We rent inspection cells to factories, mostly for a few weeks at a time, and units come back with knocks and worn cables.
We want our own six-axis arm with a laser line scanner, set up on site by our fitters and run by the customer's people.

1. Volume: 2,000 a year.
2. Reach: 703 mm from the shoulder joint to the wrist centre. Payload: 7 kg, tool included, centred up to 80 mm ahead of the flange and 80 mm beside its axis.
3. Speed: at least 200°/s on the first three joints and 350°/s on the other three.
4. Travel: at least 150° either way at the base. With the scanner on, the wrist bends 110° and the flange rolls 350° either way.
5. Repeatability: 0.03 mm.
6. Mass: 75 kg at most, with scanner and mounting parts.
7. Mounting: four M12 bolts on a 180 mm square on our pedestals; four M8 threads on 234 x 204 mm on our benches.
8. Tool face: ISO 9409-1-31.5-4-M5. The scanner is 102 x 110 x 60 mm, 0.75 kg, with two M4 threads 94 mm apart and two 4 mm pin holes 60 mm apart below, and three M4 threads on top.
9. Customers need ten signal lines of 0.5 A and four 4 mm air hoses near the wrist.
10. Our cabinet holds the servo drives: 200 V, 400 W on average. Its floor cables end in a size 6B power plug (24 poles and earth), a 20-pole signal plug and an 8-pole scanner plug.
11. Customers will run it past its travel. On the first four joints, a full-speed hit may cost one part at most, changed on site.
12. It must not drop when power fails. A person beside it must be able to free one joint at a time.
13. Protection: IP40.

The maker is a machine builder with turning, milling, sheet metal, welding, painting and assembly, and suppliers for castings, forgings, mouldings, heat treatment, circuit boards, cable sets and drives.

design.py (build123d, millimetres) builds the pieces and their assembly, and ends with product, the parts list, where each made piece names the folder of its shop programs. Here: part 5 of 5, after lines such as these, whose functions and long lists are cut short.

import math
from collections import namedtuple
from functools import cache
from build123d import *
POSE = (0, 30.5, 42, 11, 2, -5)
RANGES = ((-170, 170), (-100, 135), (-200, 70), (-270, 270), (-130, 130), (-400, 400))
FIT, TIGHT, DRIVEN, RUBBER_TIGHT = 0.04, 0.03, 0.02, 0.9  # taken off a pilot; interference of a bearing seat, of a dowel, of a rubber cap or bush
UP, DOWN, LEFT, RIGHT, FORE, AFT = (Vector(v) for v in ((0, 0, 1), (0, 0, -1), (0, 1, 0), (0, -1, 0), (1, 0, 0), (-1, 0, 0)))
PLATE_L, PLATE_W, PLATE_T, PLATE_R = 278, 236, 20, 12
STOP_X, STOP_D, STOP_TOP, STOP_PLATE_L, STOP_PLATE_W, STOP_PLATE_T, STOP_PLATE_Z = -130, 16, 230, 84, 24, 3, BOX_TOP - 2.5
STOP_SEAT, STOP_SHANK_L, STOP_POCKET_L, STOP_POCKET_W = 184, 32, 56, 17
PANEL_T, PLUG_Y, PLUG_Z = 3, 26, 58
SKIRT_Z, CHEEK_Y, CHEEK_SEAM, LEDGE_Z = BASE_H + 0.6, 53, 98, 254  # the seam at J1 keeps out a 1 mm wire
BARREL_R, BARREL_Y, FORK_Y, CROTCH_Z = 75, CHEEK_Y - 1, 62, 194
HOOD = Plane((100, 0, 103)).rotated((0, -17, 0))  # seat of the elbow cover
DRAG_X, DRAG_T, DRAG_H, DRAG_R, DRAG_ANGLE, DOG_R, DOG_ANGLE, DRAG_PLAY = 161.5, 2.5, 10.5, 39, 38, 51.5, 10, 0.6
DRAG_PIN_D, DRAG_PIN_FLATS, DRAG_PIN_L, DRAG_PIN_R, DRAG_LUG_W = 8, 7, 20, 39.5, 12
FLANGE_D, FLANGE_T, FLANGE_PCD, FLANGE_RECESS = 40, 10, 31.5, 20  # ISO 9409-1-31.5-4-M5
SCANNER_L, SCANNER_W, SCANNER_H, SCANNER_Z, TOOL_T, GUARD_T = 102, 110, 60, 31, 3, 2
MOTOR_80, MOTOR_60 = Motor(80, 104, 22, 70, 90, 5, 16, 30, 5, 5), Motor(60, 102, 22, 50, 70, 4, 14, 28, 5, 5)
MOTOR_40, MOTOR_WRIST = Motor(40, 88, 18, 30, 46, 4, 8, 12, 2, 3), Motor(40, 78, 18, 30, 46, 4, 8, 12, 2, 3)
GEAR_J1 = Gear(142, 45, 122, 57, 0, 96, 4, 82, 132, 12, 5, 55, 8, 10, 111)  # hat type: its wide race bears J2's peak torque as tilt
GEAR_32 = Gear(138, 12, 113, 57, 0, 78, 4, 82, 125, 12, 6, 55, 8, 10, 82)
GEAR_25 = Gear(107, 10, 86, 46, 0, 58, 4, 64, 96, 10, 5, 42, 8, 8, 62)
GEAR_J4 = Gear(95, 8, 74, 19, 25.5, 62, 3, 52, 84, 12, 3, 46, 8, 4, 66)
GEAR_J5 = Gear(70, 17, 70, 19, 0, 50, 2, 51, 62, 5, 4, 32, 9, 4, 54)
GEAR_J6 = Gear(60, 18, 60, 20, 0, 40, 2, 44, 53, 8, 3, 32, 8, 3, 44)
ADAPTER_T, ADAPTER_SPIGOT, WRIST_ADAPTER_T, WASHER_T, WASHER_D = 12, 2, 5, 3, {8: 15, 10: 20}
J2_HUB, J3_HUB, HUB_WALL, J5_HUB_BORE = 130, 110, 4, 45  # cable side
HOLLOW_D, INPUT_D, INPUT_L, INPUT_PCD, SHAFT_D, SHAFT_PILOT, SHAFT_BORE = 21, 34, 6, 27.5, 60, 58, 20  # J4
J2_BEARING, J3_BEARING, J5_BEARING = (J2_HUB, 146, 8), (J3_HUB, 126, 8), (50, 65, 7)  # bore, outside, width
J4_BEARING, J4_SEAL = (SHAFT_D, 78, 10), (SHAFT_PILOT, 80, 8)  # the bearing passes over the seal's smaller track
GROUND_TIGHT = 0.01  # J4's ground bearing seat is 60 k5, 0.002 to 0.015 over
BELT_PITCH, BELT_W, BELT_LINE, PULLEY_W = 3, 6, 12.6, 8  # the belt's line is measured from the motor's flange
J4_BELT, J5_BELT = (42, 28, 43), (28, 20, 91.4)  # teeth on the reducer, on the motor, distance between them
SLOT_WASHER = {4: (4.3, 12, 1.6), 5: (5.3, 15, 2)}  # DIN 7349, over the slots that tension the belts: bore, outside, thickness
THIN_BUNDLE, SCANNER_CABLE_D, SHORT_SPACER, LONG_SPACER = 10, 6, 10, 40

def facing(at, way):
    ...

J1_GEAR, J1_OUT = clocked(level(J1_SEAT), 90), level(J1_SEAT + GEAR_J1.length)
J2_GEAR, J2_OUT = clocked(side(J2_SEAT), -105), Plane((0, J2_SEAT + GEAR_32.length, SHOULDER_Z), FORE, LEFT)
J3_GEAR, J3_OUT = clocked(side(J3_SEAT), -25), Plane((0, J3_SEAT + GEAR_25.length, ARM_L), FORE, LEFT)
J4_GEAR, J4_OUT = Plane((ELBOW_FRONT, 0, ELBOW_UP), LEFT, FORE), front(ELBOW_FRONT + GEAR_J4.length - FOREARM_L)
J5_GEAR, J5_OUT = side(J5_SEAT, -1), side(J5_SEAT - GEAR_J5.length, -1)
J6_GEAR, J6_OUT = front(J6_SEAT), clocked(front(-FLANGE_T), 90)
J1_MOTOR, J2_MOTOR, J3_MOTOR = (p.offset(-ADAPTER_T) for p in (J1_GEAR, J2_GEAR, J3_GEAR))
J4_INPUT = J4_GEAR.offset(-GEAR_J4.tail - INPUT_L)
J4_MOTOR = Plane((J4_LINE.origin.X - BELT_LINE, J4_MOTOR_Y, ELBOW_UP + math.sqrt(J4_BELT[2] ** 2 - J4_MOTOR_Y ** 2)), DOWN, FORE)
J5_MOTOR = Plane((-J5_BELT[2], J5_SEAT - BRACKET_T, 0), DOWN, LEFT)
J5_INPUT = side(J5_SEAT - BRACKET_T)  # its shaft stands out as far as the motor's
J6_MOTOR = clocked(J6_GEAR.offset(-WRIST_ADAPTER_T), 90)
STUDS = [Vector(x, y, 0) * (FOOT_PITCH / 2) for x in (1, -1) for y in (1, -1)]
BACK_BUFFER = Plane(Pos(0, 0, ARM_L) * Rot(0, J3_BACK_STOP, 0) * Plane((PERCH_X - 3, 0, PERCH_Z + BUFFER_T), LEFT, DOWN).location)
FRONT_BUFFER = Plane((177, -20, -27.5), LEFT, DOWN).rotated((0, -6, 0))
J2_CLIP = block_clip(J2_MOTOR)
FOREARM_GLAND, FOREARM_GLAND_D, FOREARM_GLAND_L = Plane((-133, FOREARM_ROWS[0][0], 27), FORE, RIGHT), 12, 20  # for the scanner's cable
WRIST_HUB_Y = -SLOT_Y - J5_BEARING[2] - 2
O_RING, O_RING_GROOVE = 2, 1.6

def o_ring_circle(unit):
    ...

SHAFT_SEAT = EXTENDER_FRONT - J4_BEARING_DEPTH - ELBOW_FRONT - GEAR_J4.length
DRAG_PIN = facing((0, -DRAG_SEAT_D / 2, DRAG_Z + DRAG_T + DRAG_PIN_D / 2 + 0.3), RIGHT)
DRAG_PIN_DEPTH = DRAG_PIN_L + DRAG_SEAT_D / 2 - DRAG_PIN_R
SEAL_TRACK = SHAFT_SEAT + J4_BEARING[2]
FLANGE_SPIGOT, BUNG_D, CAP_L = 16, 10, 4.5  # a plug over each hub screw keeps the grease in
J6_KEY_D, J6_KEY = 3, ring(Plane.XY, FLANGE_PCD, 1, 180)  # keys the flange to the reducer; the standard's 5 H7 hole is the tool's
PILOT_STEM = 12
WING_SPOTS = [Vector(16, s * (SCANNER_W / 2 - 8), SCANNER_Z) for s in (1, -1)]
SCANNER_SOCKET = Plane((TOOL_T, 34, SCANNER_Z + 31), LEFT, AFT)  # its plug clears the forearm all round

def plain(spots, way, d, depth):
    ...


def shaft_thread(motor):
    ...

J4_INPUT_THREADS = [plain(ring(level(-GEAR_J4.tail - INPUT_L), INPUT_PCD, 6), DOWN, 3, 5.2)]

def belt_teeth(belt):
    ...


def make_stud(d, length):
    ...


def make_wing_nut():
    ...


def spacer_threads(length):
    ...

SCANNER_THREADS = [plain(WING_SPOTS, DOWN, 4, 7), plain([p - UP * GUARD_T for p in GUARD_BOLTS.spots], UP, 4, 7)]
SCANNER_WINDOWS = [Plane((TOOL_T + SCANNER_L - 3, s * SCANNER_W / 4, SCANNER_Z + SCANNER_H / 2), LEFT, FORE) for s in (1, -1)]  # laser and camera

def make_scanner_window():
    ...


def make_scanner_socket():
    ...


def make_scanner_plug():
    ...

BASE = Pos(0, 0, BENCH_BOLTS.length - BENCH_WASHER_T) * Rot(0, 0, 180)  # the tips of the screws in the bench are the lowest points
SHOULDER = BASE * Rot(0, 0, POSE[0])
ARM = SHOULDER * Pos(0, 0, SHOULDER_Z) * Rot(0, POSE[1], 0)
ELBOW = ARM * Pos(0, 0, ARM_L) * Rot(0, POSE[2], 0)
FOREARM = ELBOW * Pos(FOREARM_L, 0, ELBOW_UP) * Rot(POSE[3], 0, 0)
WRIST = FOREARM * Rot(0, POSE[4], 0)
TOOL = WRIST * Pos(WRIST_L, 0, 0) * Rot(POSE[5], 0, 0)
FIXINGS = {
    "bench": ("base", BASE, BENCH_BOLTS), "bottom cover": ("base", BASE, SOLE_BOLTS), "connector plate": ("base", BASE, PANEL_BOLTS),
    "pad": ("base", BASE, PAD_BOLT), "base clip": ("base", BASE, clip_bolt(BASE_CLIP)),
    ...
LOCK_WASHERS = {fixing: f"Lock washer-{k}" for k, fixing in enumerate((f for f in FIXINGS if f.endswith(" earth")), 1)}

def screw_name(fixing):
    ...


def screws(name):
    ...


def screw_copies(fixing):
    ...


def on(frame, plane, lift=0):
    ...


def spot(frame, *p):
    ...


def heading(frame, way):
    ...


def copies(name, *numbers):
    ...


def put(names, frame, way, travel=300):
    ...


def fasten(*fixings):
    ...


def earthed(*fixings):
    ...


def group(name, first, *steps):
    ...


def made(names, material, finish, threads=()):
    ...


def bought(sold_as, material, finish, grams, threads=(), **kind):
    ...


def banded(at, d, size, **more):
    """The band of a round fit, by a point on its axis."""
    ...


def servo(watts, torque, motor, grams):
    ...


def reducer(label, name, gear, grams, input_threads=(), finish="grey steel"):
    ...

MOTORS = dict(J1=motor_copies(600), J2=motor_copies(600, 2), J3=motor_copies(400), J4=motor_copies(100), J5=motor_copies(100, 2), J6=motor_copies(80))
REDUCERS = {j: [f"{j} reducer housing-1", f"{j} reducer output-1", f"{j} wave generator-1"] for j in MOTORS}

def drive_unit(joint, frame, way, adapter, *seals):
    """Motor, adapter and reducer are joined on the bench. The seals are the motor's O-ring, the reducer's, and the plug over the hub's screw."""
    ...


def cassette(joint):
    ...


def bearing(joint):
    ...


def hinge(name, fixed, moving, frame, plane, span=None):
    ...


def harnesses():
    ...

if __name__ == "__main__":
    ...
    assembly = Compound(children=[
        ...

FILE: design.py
        *[on(TOOL, plane) * make_scanner_window() for plane in SCANNER_WINDOWS],  # Scanner window
        on(TOOL, SCANNER_SOCKET) * make_scanner_socket(),  # Scanner socket-1
        on(TOOL, SCANNER_SOCKET) * make_scanner_plug(),  # Scanner plug-1
        *[TOOL * Pos(p + UP * 6) * make_stud(4, 20) for p in WING_SPOTS],  # Scanner stud
        *[on(TOOL, facing(p, DOWN), GUARD_T + TOOL_T) * make_wing_nut() for p in WING_SPOTS],  # Wing nut
        *screws("Button screw M3x6"),  # Button screw M3x6
        *screws("Button screw M3x8"),  # Button screw M3x8
        *screws("Button screw M4x8"),  # Button screw M4x8
        *screws("Button screw M4x10"),  # Button screw M4x10
        *screws("Cap screw M3x8"),  # Cap screw M3x8
        *screws("Cap screw M3x10"),  # Cap screw M3x10
        *screws("Cap screw M3x12"),  # Cap screw M3x12
        *screws("Cap screw M3x16"),  # Cap screw M3x16
        *screws("Cap screw M3x30"),  # Cap screw M3x30
        *screws("Cap screw M4x8"),  # Cap screw M4x8
        *screws("Cap screw M4x10"),  # Cap screw M4x10
        *screws("Cap screw M4x12"),  # Cap screw M4x12
        *screws("Cap screw M4x16"),  # Cap screw M4x16
        *screws("Cap screw M4x20"),  # Cap screw M4x20
        *screws("Cap screw M4x30"),  # Cap screw M4x30
        *screws("Cap screw M5x10"),  # Cap screw M5x10
        *screws("Cap screw M5x12"),  # Cap screw M5x12
        *screws("Cap screw M5x14"),  # Cap screw M5x14
        *screws("Cap screw M5x16"),  # Cap screw M5x16
        *screws("Cap screw M5x30"),  # Cap screw M5x30
        *screws("Cap screw M5x40"),  # Cap screw M5x40
        *screws("Cap screw M5x70"),  # Cap screw M5x70
        *screws("Cap screw M6x20"),  # Cap screw M6x20
        *screws("Cap screw M6x35"),  # Cap screw M6x35
        *screws("Cap screw M8x10"),  # Cap screw M8x10
        *screws("Cap screw M8x25"),  # Cap screw M8x25
        *screws("Cap screw M8x30"),  # Cap screw M8x30
        *screws("Cap screw M10x30"),  # Cap screw M10x30
        *screws("Countersunk screw M4x10"),  # Countersunk screw M4x10
        *screws("Countersunk screw M6x20"),  # Countersunk screw M6x20
    ])

    GREY = "#c6cbc6 paint"

    HEAVY_DUTY = "heavy-duty connector, size 6B, 24 poles and earth, 500 V 10 A: bulkhead housing, hood with locking screws and M32 gland"
    LASER = "laser line scanner with camera, 24 V 6 W and Ethernet on one 8-pole M12 socket"
    BUTTON = "panel push button 12 mm, 24 V 3 A, with guard collar and nut"
    GLAND = "cable gland M12 x 1.5 with strain relief for 3 to 6.5 mm, and lock nut"
    LINKS = ("base", "shoulder", "arm", "elbow", "forearm", "wrist", "tool")
    AXES = ((SHOULDER, J1_OUT), (SHOULDER, J2_OUT), (ARM, J3_OUT), (FOREARM, J4_OUT), (WRIST, -J5_OUT), (TOOL, J6_OUT))
    WASHERS = {j: copies(f"Hard washer M{size}", *range(first, first + 8)) for j, size, first in (("J1", 10, 1), ("J2", 10, 9), ("J3", 8, 1))}
    MOVING = {
        "base": ["Adapter plate-1", "Base-1"],
        "shoulder": ["Shoulder-1", "Shoulder cable housing-1", *copies("Shoulder cover", 1, 2), "Crown cover-1", *copies("Dowel 6x16", 3, 4),
                     *copies("Cable clip", 2, 3),
                     "J1 reducer output-1", "J2 reducer output-1", *copies("Sealing plug", 1, 2), "J2 bearing outer ring-1",
                     *copies("Dowel 20x140", 1, 2), *copies("Bar sleeve", 1, 2), *WASHERS["J1"], *WASHERS["J2"]],
        "arm": ["Upper arm-1", "Arm cable housing-1", "Left arm cover-1", "Right arm cover-1", *copies("Dowel 6x16", 5, 6),
                *copies("Cable clip", 4, 5, 6, 7), "Clip block-1", *copies("Short spacer", 1, 2),
                "Servo motor 600 W-2", "Large adapter-1", "J2 bearing inner ring-1", "J3 buffer-1", *WASHERS["J3"],
                "Large O-ring-2", "Large motor O-ring-2", "J2 reducer housing-1", "J3 reducer output-1", "Sealing plug-3", "J3 bearing outer ring-1",
                "Encoder board-1", "Backup battery-1", "Battery clip-1", "Cable tie-1"],
        "elbow": ["Elbow housing-1", "Elbow cover-1", "Extender-1", "Servo motor 400 W-1", "Elbow adapter-1", "Elbow O-ring-1",
                  "Elbow motor O-ring-1", "J3 reducer housing-1", "J3 bearing inner ring-1", *copies("Cable clip", 8, 9), "J4 motor bracket-1",
                  "Servo motor 100 W-1", "J4 belt-1", "J4 reducer housing-1", "J4 bearing outer ring-1", "J4 lip seal-1",
                  "J3 buffer-2", "J4 cassette case-1", "Hose union-1", "Union clip-1", "Hose clip-1", "Cable drum-1", "J4 buffer-1",
                  *copies("Thick washer M5", 1, 2)],
        "forearm": ["Forearm-1", "Forearm cable housing-1", "Left forearm cover-1", "Right forearm cover-1", "J4 reducer output-1", "Hollow shaft-1",
                    "Cable liner-1", "J4 bearing inner ring-1", "J4 cassette rotor-1", "Drag pin-1", "Cable gland-1", "Gland nut-1", "Socket cap-1",
                    *copies("Dowel 4x12", 1, 2), "User plate-1", "Round socket-2", *copies("Air port", 5, 6, 7, 8), "Cable bush-1", "Sealing cap-1",
                    "J5 cassette case-1", "J5 motor plate-1", *copies("Thick washer M4", 1, 2), *copies("Dowel 6x16", 7, 8),
                    "Servo motor 100 W-2", "J5 belt-1", "J5 reducer housing-1", "J5 bearing outer ring-1"],
        "wrist": ["Wrist body-1", "J5 cassette rotor-1", "Wrist lid-1", "J5 reducer output-1", "J5 bearing inner ring-1", "Servo motor 80 W-1",
                  "Wrist adapter-1", "J6 reducer housing-1", "Dowel 4x8-1"],
        "drag ring": ["Drag ring-1"],
        "tool": ["Tool flange-1", "J6 reducer output-1", "Sealing plug-4", "Dowel 3x8-1", "Scanner bracket-1", "Splash plate-1", "Front guard-1",
                 "Scanner-1", "Scanner nose-1", *copies("Scanner window", 1, 2), "Dowel 5x8-1", "Tool pilot-1", *copies("Dowel 4x12", 3, 4),
                 "Scanner socket-1", "Scanner plug-1", *copies("Scanner stud", 1, 2), *copies("Wing nut", 1, 2), "Long spacer-1", "Scanner clip-1"],
        **{f"{j} rotor": [MOTORS[j][1], REDUCERS[j][2]] for j in ("J1", "J2", "J3", "J6")},
        "J4 rotor": [MOTORS["J4"][1], "Pulley 28 teeth-1"], "J4 input": [REDUCERS["J4"][2], "Pulley 42 teeth-1"],
        "J5 rotor": [MOTORS["J5"][1], "Pulley 20 teeth-1"], "J5 input": [REDUCERS["J5"][2], "Pulley 28 teeth-2"]}

    product = {
        "name": "Six-axis arm, 703 mm reach, 7 kg, with laser scanner",
        "yearly": 2000,
        "pieces": {
            # The castings go to a heat treater for T6 (540 C 6 h, water, 155 C 4 h) before they are machined.
            **made(("Base", "Shoulder", "Shoulder cable housing", "Upper arm", "Arm cable housing", "Elbow housing", "Extender", "Forearm",
                    "Forearm cable housing", "Wrist body"), "aluminium A356", GREY),
            **made(("Shoulder cover", "Crown cover", "Left arm cover", "Right arm cover", "Elbow cover", "Left forearm cover", "Right forearm cover"),
                   "aluminium A380", GREY),
            **made(("Base adapter", "Large adapter", "Elbow adapter", "Clip block", "Cable drum"), "aluminium 6061-T6", "aluminium"),
            **made(("Wrist adapter",), "aluminium 6061-T6", GREY),
            **made(("Hollow shaft", "Tool flange"), "steel C45", "blackened steel"),
            **made(("Stop pin",), "structural steel S355", "zinc steel"),
            **made(("Tool pilot",), "stainless steel 303", "stainless steel"),
            **made(("J4 buffer", "Bar sleeve"), "TPU", "#c6cbc6 plastic"),
            **made(("Drag ring", "Drag pin"), "alloy steel 42CrMo4", "blackened steel"),
            **made(("Cable liner",), "acetal (POM)", "white plastic"),
            **made(("Adapter plate",), "mild steel S235", "zinc steel", [plain(STUDS, UP, 12, PLATE_T)]),
            **made(("Bottom cover", "J4 motor bracket", "J5 motor plate"), "mild steel S235", "zinc steel"),
            **made(("Connector plate", "User plate", "Wrist lid", "Stop plate"), "mild steel S235", GREY),
            **made(("Scanner bracket", "Splash plate"), "stainless steel 304", "stainless steel"),
            **made(("Front guard",), "aluminium 5052-H32", "#2c2f3a paint"),
            **made(("Encoder board",), "FR4", "green plastic"),
            **servo(600, 1.9, MOTOR_80, 3000), **servo(400, 1.27, MOTOR_60, 1700), **servo(100, 0.32, MOTOR_40, 650),
            **servo(80, 0.25, MOTOR_WRIST, 550),
            **reducer("J1", "strain wave reducer, hat unit 32, 100 to 1, 178 N m, with crossed roller bearing for 580 N m of tilt", GEAR_J1, 4500),
            **reducer("J2", "strain wave reducer, unit 32 with crossed roller bearing, 120 to 1, 178 N m", GEAR_32, 3200),
            **reducer("J3", "strain wave reducer, unit 25 with crossed roller bearing, 100 to 1, 87 N m", GEAR_25, 1500),
            **reducer("J4", "hollow-shaft strain wave reducer, size 20 with crossed roller bearing, 50 to 1, 25 N m", GEAR_J4, 1330,
                      J4_INPUT_THREADS),
            **reducer("J5", "strain wave reducer, flat unit 20 with input shaft and crossed roller bearing, 50 to 1, 17 N m", GEAR_J5, 480,
                      shaft_thread(MOTOR_40)),
            **reducer("J6", "strain wave reducer, flat unit 17 with crossed roller bearing, 50 to 1, 11 N m", GEAR_J6, 380, finish="blackened steel"),
            **{f"Pulley {n} teeth": bought(f"timing pulley HTD 3M, {n} teeth, 6 mm belt, finish-bored", "aluminium 6061", "aluminium", grams)
               for n, grams in ((20, 6), (28, 11), (42, 24))},
            **{name: {**bought(f"timing belt round-tooth 3 mm, 6 wide, endless, {belt_teeth(belt) * BELT_PITCH} long", "rubber", "black rubber", 3),
                      "flexible": True}
               for name, belt in (("J4 belt", J4_BELT), ("J5 belt", J5_BELT))},
            **{f"{joint} bearing {which} ring": bought("thin section bearing {} x {} x {}, radial, C3, sealed".format(*size), "bearing steel",
                                                       "ground steel", grams)
               for joint, size, grams in (("J2", J2_BEARING, 75), ("J3", J3_BEARING, 65), ("J4", J4_BEARING, 52), ("J5", J5_BEARING, 26))
               for which in ("outer", "inner")},
            **{f"{joint} cassette {which}": bought(f"clock-spring cassette of screened flexible circuit, {rating}", "PBT-GF30", "black plastic", grams)
               for joint, rating, weights in (("J4", "47 tracks of 300 V 2 A, 6 of them joined for earth, 290 degrees each way, with leads", (65, 20)),
                                              ("J5", "22 tracks of 300 V 2 A, 5 to each of two earths, 170 degrees each way, with sockets", (28, 12)))
               for which, grams in zip(("case", "rotor"), weights)},
            "J4 lip seal": bought("rotary shaft seal 58 x 80 x 8, type A, nbr", "rubber", "black rubber", 39),
            **{f"{name} O-ring": {"bought": f"ORING {o_ring_circle(unit) - O_RING}x{O_RING}"}
               for name, unit in (("Large", GEAR_32), ("Elbow", GEAR_25), ("Large motor", MOTOR_80), ("Elbow motor", MOTOR_60))},
            "Sealing plug": bought("sealing plug for a 10 mm bore, nbr", "rubber", "black rubber", 0.5),
            "Rubber pad": bought("rubber buffer pad 52 x 52 x 13 with steel insert", "rubber", "black rubber", 55),
            "Sealing cap": bought("sealing cap for a 38 mm bore, nbr", "rubber", "light grey rubber", 6),
            "J3 buffer": bought("polyurethane buffer pad 50 x 20 x 10, 90 Shore A, with steel insert", "TPU", "light grey rubber", 22),
            "Cable bush": bought("slit cable bush for a 20 mm bore, a 10 mm bundle and a flat cable", "rubber", "black rubber", 2),
            "Cable clip": bought("ratchet P-clip for bundles of 13 to 16 mm, which opens and shuts while screwed down", "PA6", "black plastic", 2),
            "Scanner clip": bought("ratchet P-clip for cables of 5 to 6 mm, which opens and shuts while screwed down", "PA6", "black plastic", 0.6),
            "Hose clip": bought("ratchet P-clip for bundles of 8 to 10 mm, which opens and shuts while screwed down", "PA6", "black plastic", 1),
            **{name: {**bought(f"hexagon spacer M4 x {length}, male and female", "steel", "zinc steel", grams), "threads": spacer_threads(length)}
               for name, length, grams in (("Short spacer", SHORT_SPACER, 3), ("Long spacer", LONG_SPACER, 13))},
            "Cable gland": bought(GLAND, "brass", "nickel", 12, [plain([Vector()], UP, FOREARM_GLAND_D, 6)], male=True, pitch=1.5),
            "Gland nut": bought(GLAND, "brass", "nickel", 2, [plain([Vector()], DOWN, FOREARM_GLAND_D, 3)], pitch=1.5),
            "Hose union": bought("push-in multiple union for four 4 mm hoses", "PBT-GF30", "grey plastic", 11),
            "Union clip": {**bought("nylon P-clip 19.6", "PA6", "white plastic", 2), "flexible": True},
            "Cable tie": {**bought("cable tie 3.6 x 380", "PA6", "black plastic", 2), "flexible": True},
            "Battery clip": {**bought("nylon P-clip 14.1", "PA6", "white plastic", 2), "flexible": True},
            "Backup battery": bought("primary lithium battery 3.6 V, size AA, with leads and fuse", "steel", "purple plastic", 18),
            "Power socket": bought(HEAVY_DUTY, "aluminium", "#60656c paint", 70), "Power plug": bought(HEAVY_DUTY, "aluminium", "#60656c paint", 190),
            "Power gland": bought(HEAVY_DUTY, "brass", "chrome", 70),
            "Round socket": bought("circular flange socket, push-pull, 12 poles, with a header at the back", "brass", "nickel", 22),
            "Socket cap": bought("blanking cap for a circular push-pull socket", "aluminium", "nickel", 4),
            "Network socket": bought("circular flange socket, push-pull, 8 poles, with a header at the back", "brass", "nickel", 22),
            "Network plug": bought("circular cable plug, push-pull, 8 poles", "brass", "nickel", 45),
            "Signal socket": bought("circular flange socket, push-pull, 20 poles, with a header at the back", "brass", "nickel", 45),
            "Signal plug": bought("circular cable plug, push-pull, 20 poles", "brass", "nickel", 45),
            "Air port": bought("bulkhead hose fitting M5 for 4 mm hose", "brass", "nickel", 3, [plain([Vector()], UP, 5, PANEL_T + 1)], male=True),
            "Brake release button": bought(BUTTON, "steel", "black plastic", 9, [plain([Vector()], UP, 12, 10)], male=True, pitch=0.75),
            "Button nut": bought(BUTTON, "brass", "nickel", 1.3, [plain([Vector()], DOWN, 12, 3)], pitch=0.75),
            "Scanner": bought(LASER, "aluminium", "black paint", 620, SCANNER_THREADS),
            "Scanner nose": bought(LASER, "aluminium", "dark grey paint", 90),
            "Scanner window": bought(LASER, "glass", "dark red plastic", 6), "Scanner socket": bought(LASER, "brass", "nickel", 20),
            "Scanner plug": bought("moulded M12 plug, 8 poles, screened", "TPE", "black plastic", 14),
            "Foot stud": {"bought": "ROD M12x60"}, "Foot washer": {"bought": "ISO7089 M12"}, "Foot nut": {"bought": "ISO4032 M12"},
            "Bench washer": {"bought": "ISO7089 M8"},
            "Earth bar": bought("earth terminal bar, 9 ways with clamping screws, to 2.5 mm2", "brass", "brass", 42),
            "Lock washer": bought("toothed lock washer DIN 6797 A 4.3", "spring steel", "zinc steel", 0.14),
            **{f"Hard washer M{size}": bought(f"hardened washer for M{size}, {WASHER_D[size]} x {WASHER_T}", "steel", "blackened steel", grams)
               for size, grams in ((8, 2.9), (10, 5.4))},
            **{f"Thick washer M{size}": bought("thick washer DIN 7349, {} x {} x {}, 200 HV".format(*SLOT_WASHER[size]), "steel", "zinc steel", grams)
               for size, grams in ((4, 1.2), (5, 2.4))},
            "Scanner stud": {"bought": "ROD M4x20"}, "Wing nut": {"bought": "DIN315 M4"},
            **{f"Dowel {size}": {"bought": f"ISO2338 {size}"} for size in ("20x140", "6x16", "5x8", "4x12", "4x8", "3x8")},
            # The screws are of class 10.9; those for earth rings have lock washers, and the rest go in with medium thread locker.
            **{screw_name(f): {"bought": f"{b.head} M{b.size}x{b.length}", "finish": "zinc steel"} for f, (_, _, b) in FIXINGS.items()}},
        "bodies": {body: names + [c for f in FIXINGS if FIXINGS[f][0] == body for c in screw_copies(f)]
                   + [washer for f, washer in LOCK_WASHERS.items() if FIXINGS[f][0] == body] for body, names in MOVING.items()},
        # Bands of the press fits and of the flange's registers (ISO 9409-1), on the sizes as drawn and before plating.
        "tolerances": {piece: {"features": fits} for piece, fits in {
            "Upper arm": [banded((0, -CHEEK_Y - J2_BEARING[2] / 2, 0), J2_HUB + TIGHT, "js7")],
            "Elbow housing": [banded((0, -FORK_Y - J3_BEARING[2] / 2, 0), J3_HUB + TIGHT, "js7")],
            "Wrist body": [banded((0, WRIST_HUB_Y + J5_BEARING[2] / 2, 0), J5_BEARING[0] + TIGHT, [-0.022, 0.006])],
            "Hollow shaft": [banded((0, 0, (SHAFT_SEAT + SEAL_TRACK) / 2), SHAFT_D + GROUND_TIGHT, [-0.008, 0.005]),
                             banded(DRAG_PIN.offset(-DRAG_PIN_DEPTH / 2).origin, DRAG_PIN_D, "H8")],
            "Tool flange": [banded(at, d, size, position=0.02) for at, d, size in (
                (J6_KEY[0] + UP * 2, J6_KEY_D - DRIVEN, "H7"), ((0, 0, -0.6), FLANGE_SPIGOT - FIT, "h7"), ((0, 0, FLANGE_T / 2), FLANGE_D, "h8"),
                ((0, 0, FLANGE_T - 2), FLANGE_RECESS, "H7"), ((FLANGE_PCD / 2, 0, FLANGE_T / 2), 5, "H7"))],
            "Scanner bracket": [banded((TOOL_T / 2, 0, z), d, "H7", position=0.04) for z, d in ((0, PILOT_STEM), (FLANGE_PCD / 2, 5 - DRIVEN))],
            "Stop pin": [banded((0, 0, -STOP_SHANK_L / 2), STOP_D + TIGHT, "js7")],
            "Drag pin": [banded((0, 0, DRAG_PIN_DEPTH / 2), DRAG_PIN_D + TIGHT, [0, 0.012])],
            "Tool pilot": [banded((0, 0, TOOL_T / 2), PILOT_STEM + TIGHT, "js7")]}.items()},
        # The reducers locate the links along their axes; the outer rings of the four ball bearings float in H7 seats.
        "joins": [*[[f"Dowel 6x16-{k}", host, "press"]
                    for k, host in enumerate(["Adapter plate-1"] * 2 + ["Shoulder-1"] * 2 + ["Upper arm-1"] * 2 + ["Hollow shaft-1"] * 2, 1)],
                  *[[f"Dowel 4x12-{k}", "Forearm-1", "press"] for k in (1, 2)],
                  *[[f"Dowel 4x12-{k}", "Scanner-1", "press"] for k in (3, 4)],
                  ["Dowel 3x8-1", "Tool flange-1", "press"], ["Dowel 4x8-1", "Wrist body-1", "press"], ["Drag pin-1", "Hollow shaft-1", "press"],
                  ["Dowel 5x8-1", "Scanner bracket-1", "press"], ["Tool pilot-1", "Scanner bracket-1", "press"],
                  ["Stop pin-1", "Base-1", "press"], ["J4 buffer-1", "Extender-1", "glue"],
                  *[[f"Bar sleeve-{k}", f"Dowel 20x140-{k}", "press"] for k in (1, 2)],
                  ["J5 cassette rotor-1", "Wrist body-1", "press"], ["Hose union-1", "Union clip-1", "clamp"],
                  ["J2 bearing inner ring-1", "Upper arm-1", "press"], ["J4 lip seal-1", "Extender-1", "press"],
                  ["J3 bearing inner ring-1", "Elbow housing-1", "press"], ["J4 bearing inner ring-1", "Hollow shaft-1", "press"],
                  ["J5 bearing inner ring-1", "Wrist body-1", "press"],
                  *[[f"Sealing plug-{k}", host, "press"]
                    for k, host in enumerate([REDUCERS[j][1] for j in ("J1", "J2", "J3")] + ["Tool flange-1"], 1)],
                  ["Sealing cap-1", "Forearm-1", "press"], ["Cable bush-1", "Forearm-1", "press"], ["Backup battery-1", "Battery clip-1", "clamp"],
                  ["Cable tie-1", "Arm cable housing-1", "tie"],
                  # The round plugs and the cap latch, and the scanner's plug has a coupling nut
                  ["Network plug-1", "Network socket-1", "press"], ["Socket cap-1", "Round socket-2", "press"],
                  ["Signal plug-1", "Signal socket-1", "press"], ["Scanner plug-1", "Scanner socket-1", "press"]],
        # The ranges are the controller's; J1 to J4 have mechanical stops just beyond both ends.
        # Near the ends of J2 and J3 the arm can reach its base, and from 65 degrees of J5 the scanner's plug the forearm; the controller keeps them apart.
        # J5's range is for a bare flange: with the scanner on, the controller stops it at 60 degrees either way.
        "joints": [*[hinge(f"J{k + 1}", LINKS[k], LINKS[k + 1], *AXES[k], [limit - POSE[k] for limit in RANGES[k]]) for k in range(6)],
                   {**hinge("drag ring", "forearm", "drag ring", FOREARM, J4_OUT, [DRAG_ANGLE - 180, 180 - DRAG_ANGLE]), "holds_by": "load"},
                   *[hinge(name, fixed, name, frame, plane) for name, fixed, frame, plane in (
                       ("J1 rotor", "base", BASE, J1_MOTOR), ("J2 rotor", "arm", ARM, J2_MOTOR), ("J3 rotor", "elbow", ELBOW, J3_MOTOR),
                       ("J4 input", "elbow", ELBOW, J4_INPUT),
                       ("J4 rotor", "elbow", ELBOW, J4_MOTOR), ("J5 input", "forearm", FOREARM, J5_INPUT), ("J5 rotor", "forearm", FOREARM, J5_MOTOR),
                       ("J6 rotor", "wrist", WRIST, J6_MOTOR))]],
        "followers": [{"joint": "drag ring", "between": ["Drag ring-1", "Extender-1"], "pushed": True}],
        "stops": [{"joint": "drag ring", "at": s * (180 - DRAG_ANGLE), "between": ["Drag ring-1", "Drag pin-1"]} for s in (1, -1)],
        # At J2 and J3 the motor rides in the moving link and the cup stands still.
        "couples": [*[{"follows": f"{j} {shaft}", "drive": j, "ratio": ratio, "between": REDUCERS[j][:0:-1], "unit": True}
                      for j, shaft, ratio in (("J1", "rotor", -100), ("J2", "rotor", 120), ("J3", "rotor", 100), ("J4", "input", -50),
                                              ("J5", "input", -50), ("J6", "rotor", -50))],
                    {"follows": "J4 rotor", "drive": "J4 input", "between": ["Pulley 28 teeth-1", "Pulley 42 teeth-1"], "belt": "J4 belt-1"},
                    {"follows": "J5 rotor", "drive": "J5 input", "between": ["Pulley 20 teeth-1", "Pulley 28 teeth-2"], "belt": "J5 belt-1"}],
        # Rated: the motor's torque times the ratio at 70% efficiency, or the reducer's rating if that is less.
        "drives": [{"joint": j, "by": MOTORS[j], "rated": rated, "peak": peak, "speed": speed, "brake": True}
                   for j, rated, peak, speed in (("J1", 133, 399, 288), ("J2", 160, 459, 240), ("J3", 87, 204, 300), ("J4", 16.8, 50, 400),
                                                 ("J5", 15.6, 39, 405), ("J6", 8.7, 23, 600))],
        "tools": [{"on": "Tool flange-1", "at": spot(TOOL, 0, 0, 0), "payload_kg": 7}],
        "harnesses": harnesses(),
        "order": [
            {"put": ["Adapter plate-1"]}, put(copies("Bench washer", 1, 2, 3, 4), BASE, UP, 30), *fasten("bench"),
            put(copies("Foot stud", 1, 2, 3, 4), BASE, UP, 40),
            put(copies("Dowel 6x16", 1, 2), BASE, UP, 60),
            drive_unit("J1", BASE, UP, "Base adapter-1", "Large motor O-ring-1", "Large O-ring-1", "Sealing plug-1"),
            group("base", "Base-1", put("Stop pin-1", BASE, UP, 80), put("Stop plate-1", BASE, UP, 40), *fasten("stop plate"),
                  put("Cable clip-1", BASE, AFT + UP, 90),
                  *fasten("base clip"), put("Rubber pad-1", BASE, LEFT, 60), *fasten("pad"), put("Earth bar-1", BASE, AFT, 90), *fasten("earth bar"),
                  put("@J1 drive", BASE, UP), *fasten("J1 reducer"), put("Bottom cover-1", BASE, DOWN, 30), *fasten("bottom cover")),
            put("@base", BASE, UP, 80), *[{"put": [f"{name}-{k}"], "path": [[0, 0, 30], heading(BASE, p)]} for name in ("Foot washer", "Foot nut")
                                          for k, p in enumerate(STUDS, 1)],
            group("shoulder", "Shoulder-1", put("Cable clip-2", SHOULDER, DOWN, 30), *fasten("skirt clip", "lug"),
                  put(copies("Dowel 6x16", 3, 4), SHOULDER, RIGHT, 30)),
            put("@shoulder", SHOULDER, UP, 80), put(WASHERS["J1"], SHOULDER, UP, 60), *fasten("J1 output"),
            put("Crown cover-1", SHOULDER, UP), *fasten("crown"),
            *[step for k in (1, 2) for step in (group(f"stop bar {k}", f"Dowel 20x140-{k}", put(f"Bar sleeve-{k}", SHOULDER, RIGHT, 120)),
                                                put(f"@stop bar {k}", SHOULDER, RIGHT, 130))],
            drive_unit("J2", ARM, LEFT, "Large adapter-1", "Large motor O-ring-2", "Large O-ring-2", "Sealing plug-2"),
            group("upper arm", "Upper arm-1", put(bearing("J2"), ARM, RIGHT, 30), put("J3 buffer-1", ARM, BACK_BUFFER.z_dir, 30), *fasten("back buffer"),
                  put("@J2 drive", ARM, LEFT), *fasten("J2 reducer"), put(copies("Dowel 6x16", 5, 6), ARM, RIGHT, 60),
                  put("Encoder board-1", ARM, LEFT, 40), *fasten("board"),
                  group("battery", "Battery clip-1", put("Backup battery-1", ARM, FORE, 60)), put("@battery", ARM, LEFT, 40), *fasten("cell clip")),
            put("@upper arm", ARM, RIGHT), put(WASHERS["J2"], SHOULDER, LEFT, 30), *fasten("J2 output"),
            group("right cheek", "Shoulder cable housing-1", put("Cable clip-3", SHOULDER, RIGHT, 70), *fasten("cheek clip")),
            put("@right cheek", SHOULDER, RIGHT, 100), *fasten("skirt", "cheek foot"), *earthed("shoulder earth"),
            group("J2 clip", "Clip block-1", put("Cable clip-4", ARM, J2_CLIP.plane.z_dir, 30), *fasten("J2 clip")),
            put("@J2 clip", ARM, RIGHT, 60), *fasten("clip block"),
            drive_unit("J3", ELBOW, LEFT, "Elbow adapter-1", "Elbow motor O-ring-1", "Elbow O-ring-1", "Sealing plug-3"),
            group("elbow", "Elbow housing-1", put(bearing("J3"), ELBOW, RIGHT, 30),
                  group("union", "Union clip-1", put("Hose union-1", ELBOW, LEFT, 40)), put("@union", ELBOW, UP, 80), *fasten("union clip"),
                  put("Hose clip-1", ELBOW, UP, 60), put("Cable clip-9", ELBOW, HOOD.z_dir, 40), *fasten("hose clip", "crest clip"),
                  put("@J3 drive", ELBOW, LEFT), *fasten("J3 reducer")),
            put("@elbow", ELBOW, RIGHT), put(WASHERS["J3"], ARM, LEFT, 30), *fasten("J3 output"),
            group("right fork", "Arm cable housing-1", put(copies("Short spacer", 1, 2), ARM, RIGHT, 30),
                  put(copies("Cable clip", 5, 6, 7), ARM, RIGHT, 40), *fasten("fork clip", "arch clip", "brow clip")),
            put("@right fork", ARM, RIGHT, 100), *fasten("fork"),
            put("Cable drum-1", ELBOW, RIGHT, 40), *fasten("drum"), put("Cable clip-8", ELBOW, RIGHT, 40), *fasten("J3 clip"), *earthed("elbow earth"),
            group("J4 gear", REDUCERS["J4"], put("Pulley 42 teeth-1", ELBOW, AFT, 30), *fasten("J4 pulley")), put("@J4 gear", ELBOW, FORE, 80),
            *fasten("J4 reducer"),
            group("shaft", "Hollow shaft-1", put("Drag ring-1", FOREARM, FORE, 50), put("Drag pin-1", FOREARM, DOWN, 30),
                  put(copies("Dowel 6x16", 7, 8), FOREARM, FORE, 30),
                  put(cassette("J4"), FOREARM, AFT, 90), put("Cable liner-1", FOREARM, AFT, 30)),
            put("@shaft", FOREARM, FORE, 90), *fasten("J4 output", "J4 cassette"),
            group("extender", "Extender-1", put("J3 buffer-2", ELBOW, FRONT_BUFFER.z_dir, 30), *fasten("front buffer"),
                  put("J4 buffer-1", ELBOW, UP, 40)),
            put("@extender", ELBOW, FORE, 110), *fasten("extender"), put(bearing("J4"), ELBOW, FORE, 60), put("J4 lip seal-1", ELBOW, FORE, 50),
            group("J4 motor", "J4 motor bracket-1", put(MOTORS["J4"], ELBOW, AFT, 60), *fasten("J4 motor"), put("Pulley 28 teeth-1", ELBOW, FORE, 30),
                  *fasten("J4 hub")),
            # Each endless belt is slipped over its pulleys while the motor is slack in its slots, and tensioned before the screws are tightened
            put("@J4 motor", ELBOW, UP, 100), {"put": ["J4 belt-1"], "in_place": "wound"},
            put(copies("Thick washer M5", 1, 2), ELBOW, UP, 40), *fasten("J4 bracket"),
            put("Forearm-1", FOREARM, FORE, 40), *fasten("forearm"), put("Cable bush-1", FOREARM, FORE, 110), put("Sealing cap-1", FOREARM, FORE, 40),
            put(copies("Dowel 4x12", 1, 2), FOREARM, RIGHT, 60), *earthed("J4 earth", "forearm earth", "J5 earth"), *fasten("blank"),
            # Both faces of the wrist adapter, and the output faces of J5 and J6 round their centre holes, get liquid gasket
            drive_unit("J6", WRIST, FORE, "Wrist adapter-1"),
            group("wrist", "Wrist body-1", put(bearing("J5"), WRIST, RIGHT, 30), put("Dowel 4x8-1", WRIST, LEFT, 30),
                  put(REDUCERS["J5"], WRIST, LEFT, 40), *fasten("J5 output"),
                  put("@J6 drive", WRIST, FORE, 100), *fasten("J6 reducer"),
                  group("flange", "Tool flange-1", put("Dowel 3x8-1", TOOL, AFT, 30)), put("@flange", TOOL, FORE, 30), *fasten("J6 output"),
                  put("Sealing plug-4", TOOL, FORE, 30)),
            put("@wrist", FOREARM, RIGHT, 120), *fasten("J5 reducer"), put("Pulley 28 teeth-2", FOREARM, LEFT, 30), *fasten("J5 pulley"),
            group("J5 motor", "J5 motor plate-1", put(MOTORS["J5"], FOREARM, RIGHT, 30), *fasten("J5 motor"),
                  put("Pulley 20 teeth-1", FOREARM, LEFT, 30), *fasten("J5 hub")),
            put("@J5 motor", FOREARM, LEFT, 120), {"put": ["J5 belt-1"], "in_place": "wound"},
            put(copies("Thick washer M4", 1, 2), FOREARM, LEFT, 30), *fasten("J5 plate"),
            put("Forearm cable housing-1", FOREARM, RIGHT, 60), *fasten("prong"),
            put(cassette("J5"), FOREARM, RIGHT, 50), *fasten("J5 cassette"), *earthed("wrist earth"),
            group("user plate", "User plate-1", put("Round socket-2", FOREARM, UP, 30), *fasten("deck socket"),
                  put(copies("Air port", 5, 6, 7, 8), FOREARM, UP, 30)),
            put("@user plate", FOREARM, UP, 45), *fasten("user plate"), put("Socket cap-1", FOREARM, UP, 30),
            group("connector plate", "Connector plate-1", put("Power socket-1", BASE, AFT, 30), put(["Signal socket-1", "Round socket-1"], BASE, AFT, 30),
                  put("Network socket-1", BASE, AFT, 30), put(copies("Air port", 1, 2, 3, 4), BASE, AFT, 30),
                  *fasten("power socket", "signal socket", "user socket", "network socket"),
                  put("Brake release button-1", BASE, AFT, 40), put("Button nut-1", BASE, FORE, 30)),
            put("@connector plate", BASE, AFT, 45), *fasten("connector plate"),
            put("Shoulder cover-1", SHOULDER, LEFT, 60), put("Shoulder cover-2", SHOULDER, RIGHT, 60),
            *fasten("left shoulder cover", "right shoulder cover"),
            put("Left arm cover-1", ARM, LEFT, 80), put("Right arm cover-1", ARM, RIGHT, 80), *fasten("left arm cover", "right arm cover"),
            put("Elbow cover-1", ELBOW, HOOD.z_dir, 80), *fasten("elbow cover"),
            put("Left forearm cover-1", FOREARM, LEFT, 40), *fasten("left forearm cover"),
            group("gland cover", "Right forearm cover-1", put("Cable gland-1", FOREARM, RIGHT, 30), put("Gland nut-1", FOREARM, LEFT, 30)),
            put("@gland cover", FOREARM, RIGHT, 40), *fasten("right forearm cover"),
            put("Wrist lid-1", WRIST, UP, 40), *fasten("wrist lid"), put(["Power plug-1", "Power gland-1"], BASE, AFT, 40),
            put("Signal plug-1", BASE, AFT, 120), put("Network plug-1", BASE, AFT, 60),
            group("bracket", "Scanner bracket-1", put(["Tool pilot-1", "Dowel 5x8-1"], TOOL, AFT, 30), put("Long spacer-1", TOOL, AFT, 30),
                  put("Scanner clip-1", TOOL, AFT, 30), *fasten("scanner clip"), *earthed("scanner earth")),
            put("@bracket", TOOL, FORE, 30), *fasten("tool"),
            group("scanner", ["Scanner-1", "Scanner nose-1", *copies("Scanner window", 1, 2), "Scanner socket-1"], put("Front guard-1", TOOL, UP, 30),
                  *fasten("guard"), put(copies("Scanner stud", 1, 2) + copies("Dowel 4x12", 3, 4), TOOL, DOWN, 30),
                  put("Splash plate-1", TOOL, DOWN, 30)),
            put("@scanner", TOOL, UP, 50), put(copies("Wing nut", 1, 2), TOOL, DOWN, 30), put("Scanner plug-1", TOOL, AFT, 20),
            {"put": ["Cable tie-1"], "in_place": "tied"}],
        "show": [{"move": dict(zip(MOTORS, angles)), "seconds": seconds} for *angles, seconds in (
            (-85, -5, -22, 0, 42, 0, 1.3), (-85, 24, -62, -11, 54, 5, 1), (0, 0, -30, -11, 46, 95, 1), (90, 14, -50, 70, -35, -85, 1.4),
            (0, 0, 0, 0, 0, 0, 1.3))],
        "stands": False, "mounted": ["Adapter plate-1", *screw_copies("bench")],
        "spec": {"grams": 64000, "volts": 200, "watts": 400, "ip": 40, "mates": [["Tool flange-1", "PCD 31.5"], ["Base-1", "holes 180"]]}}
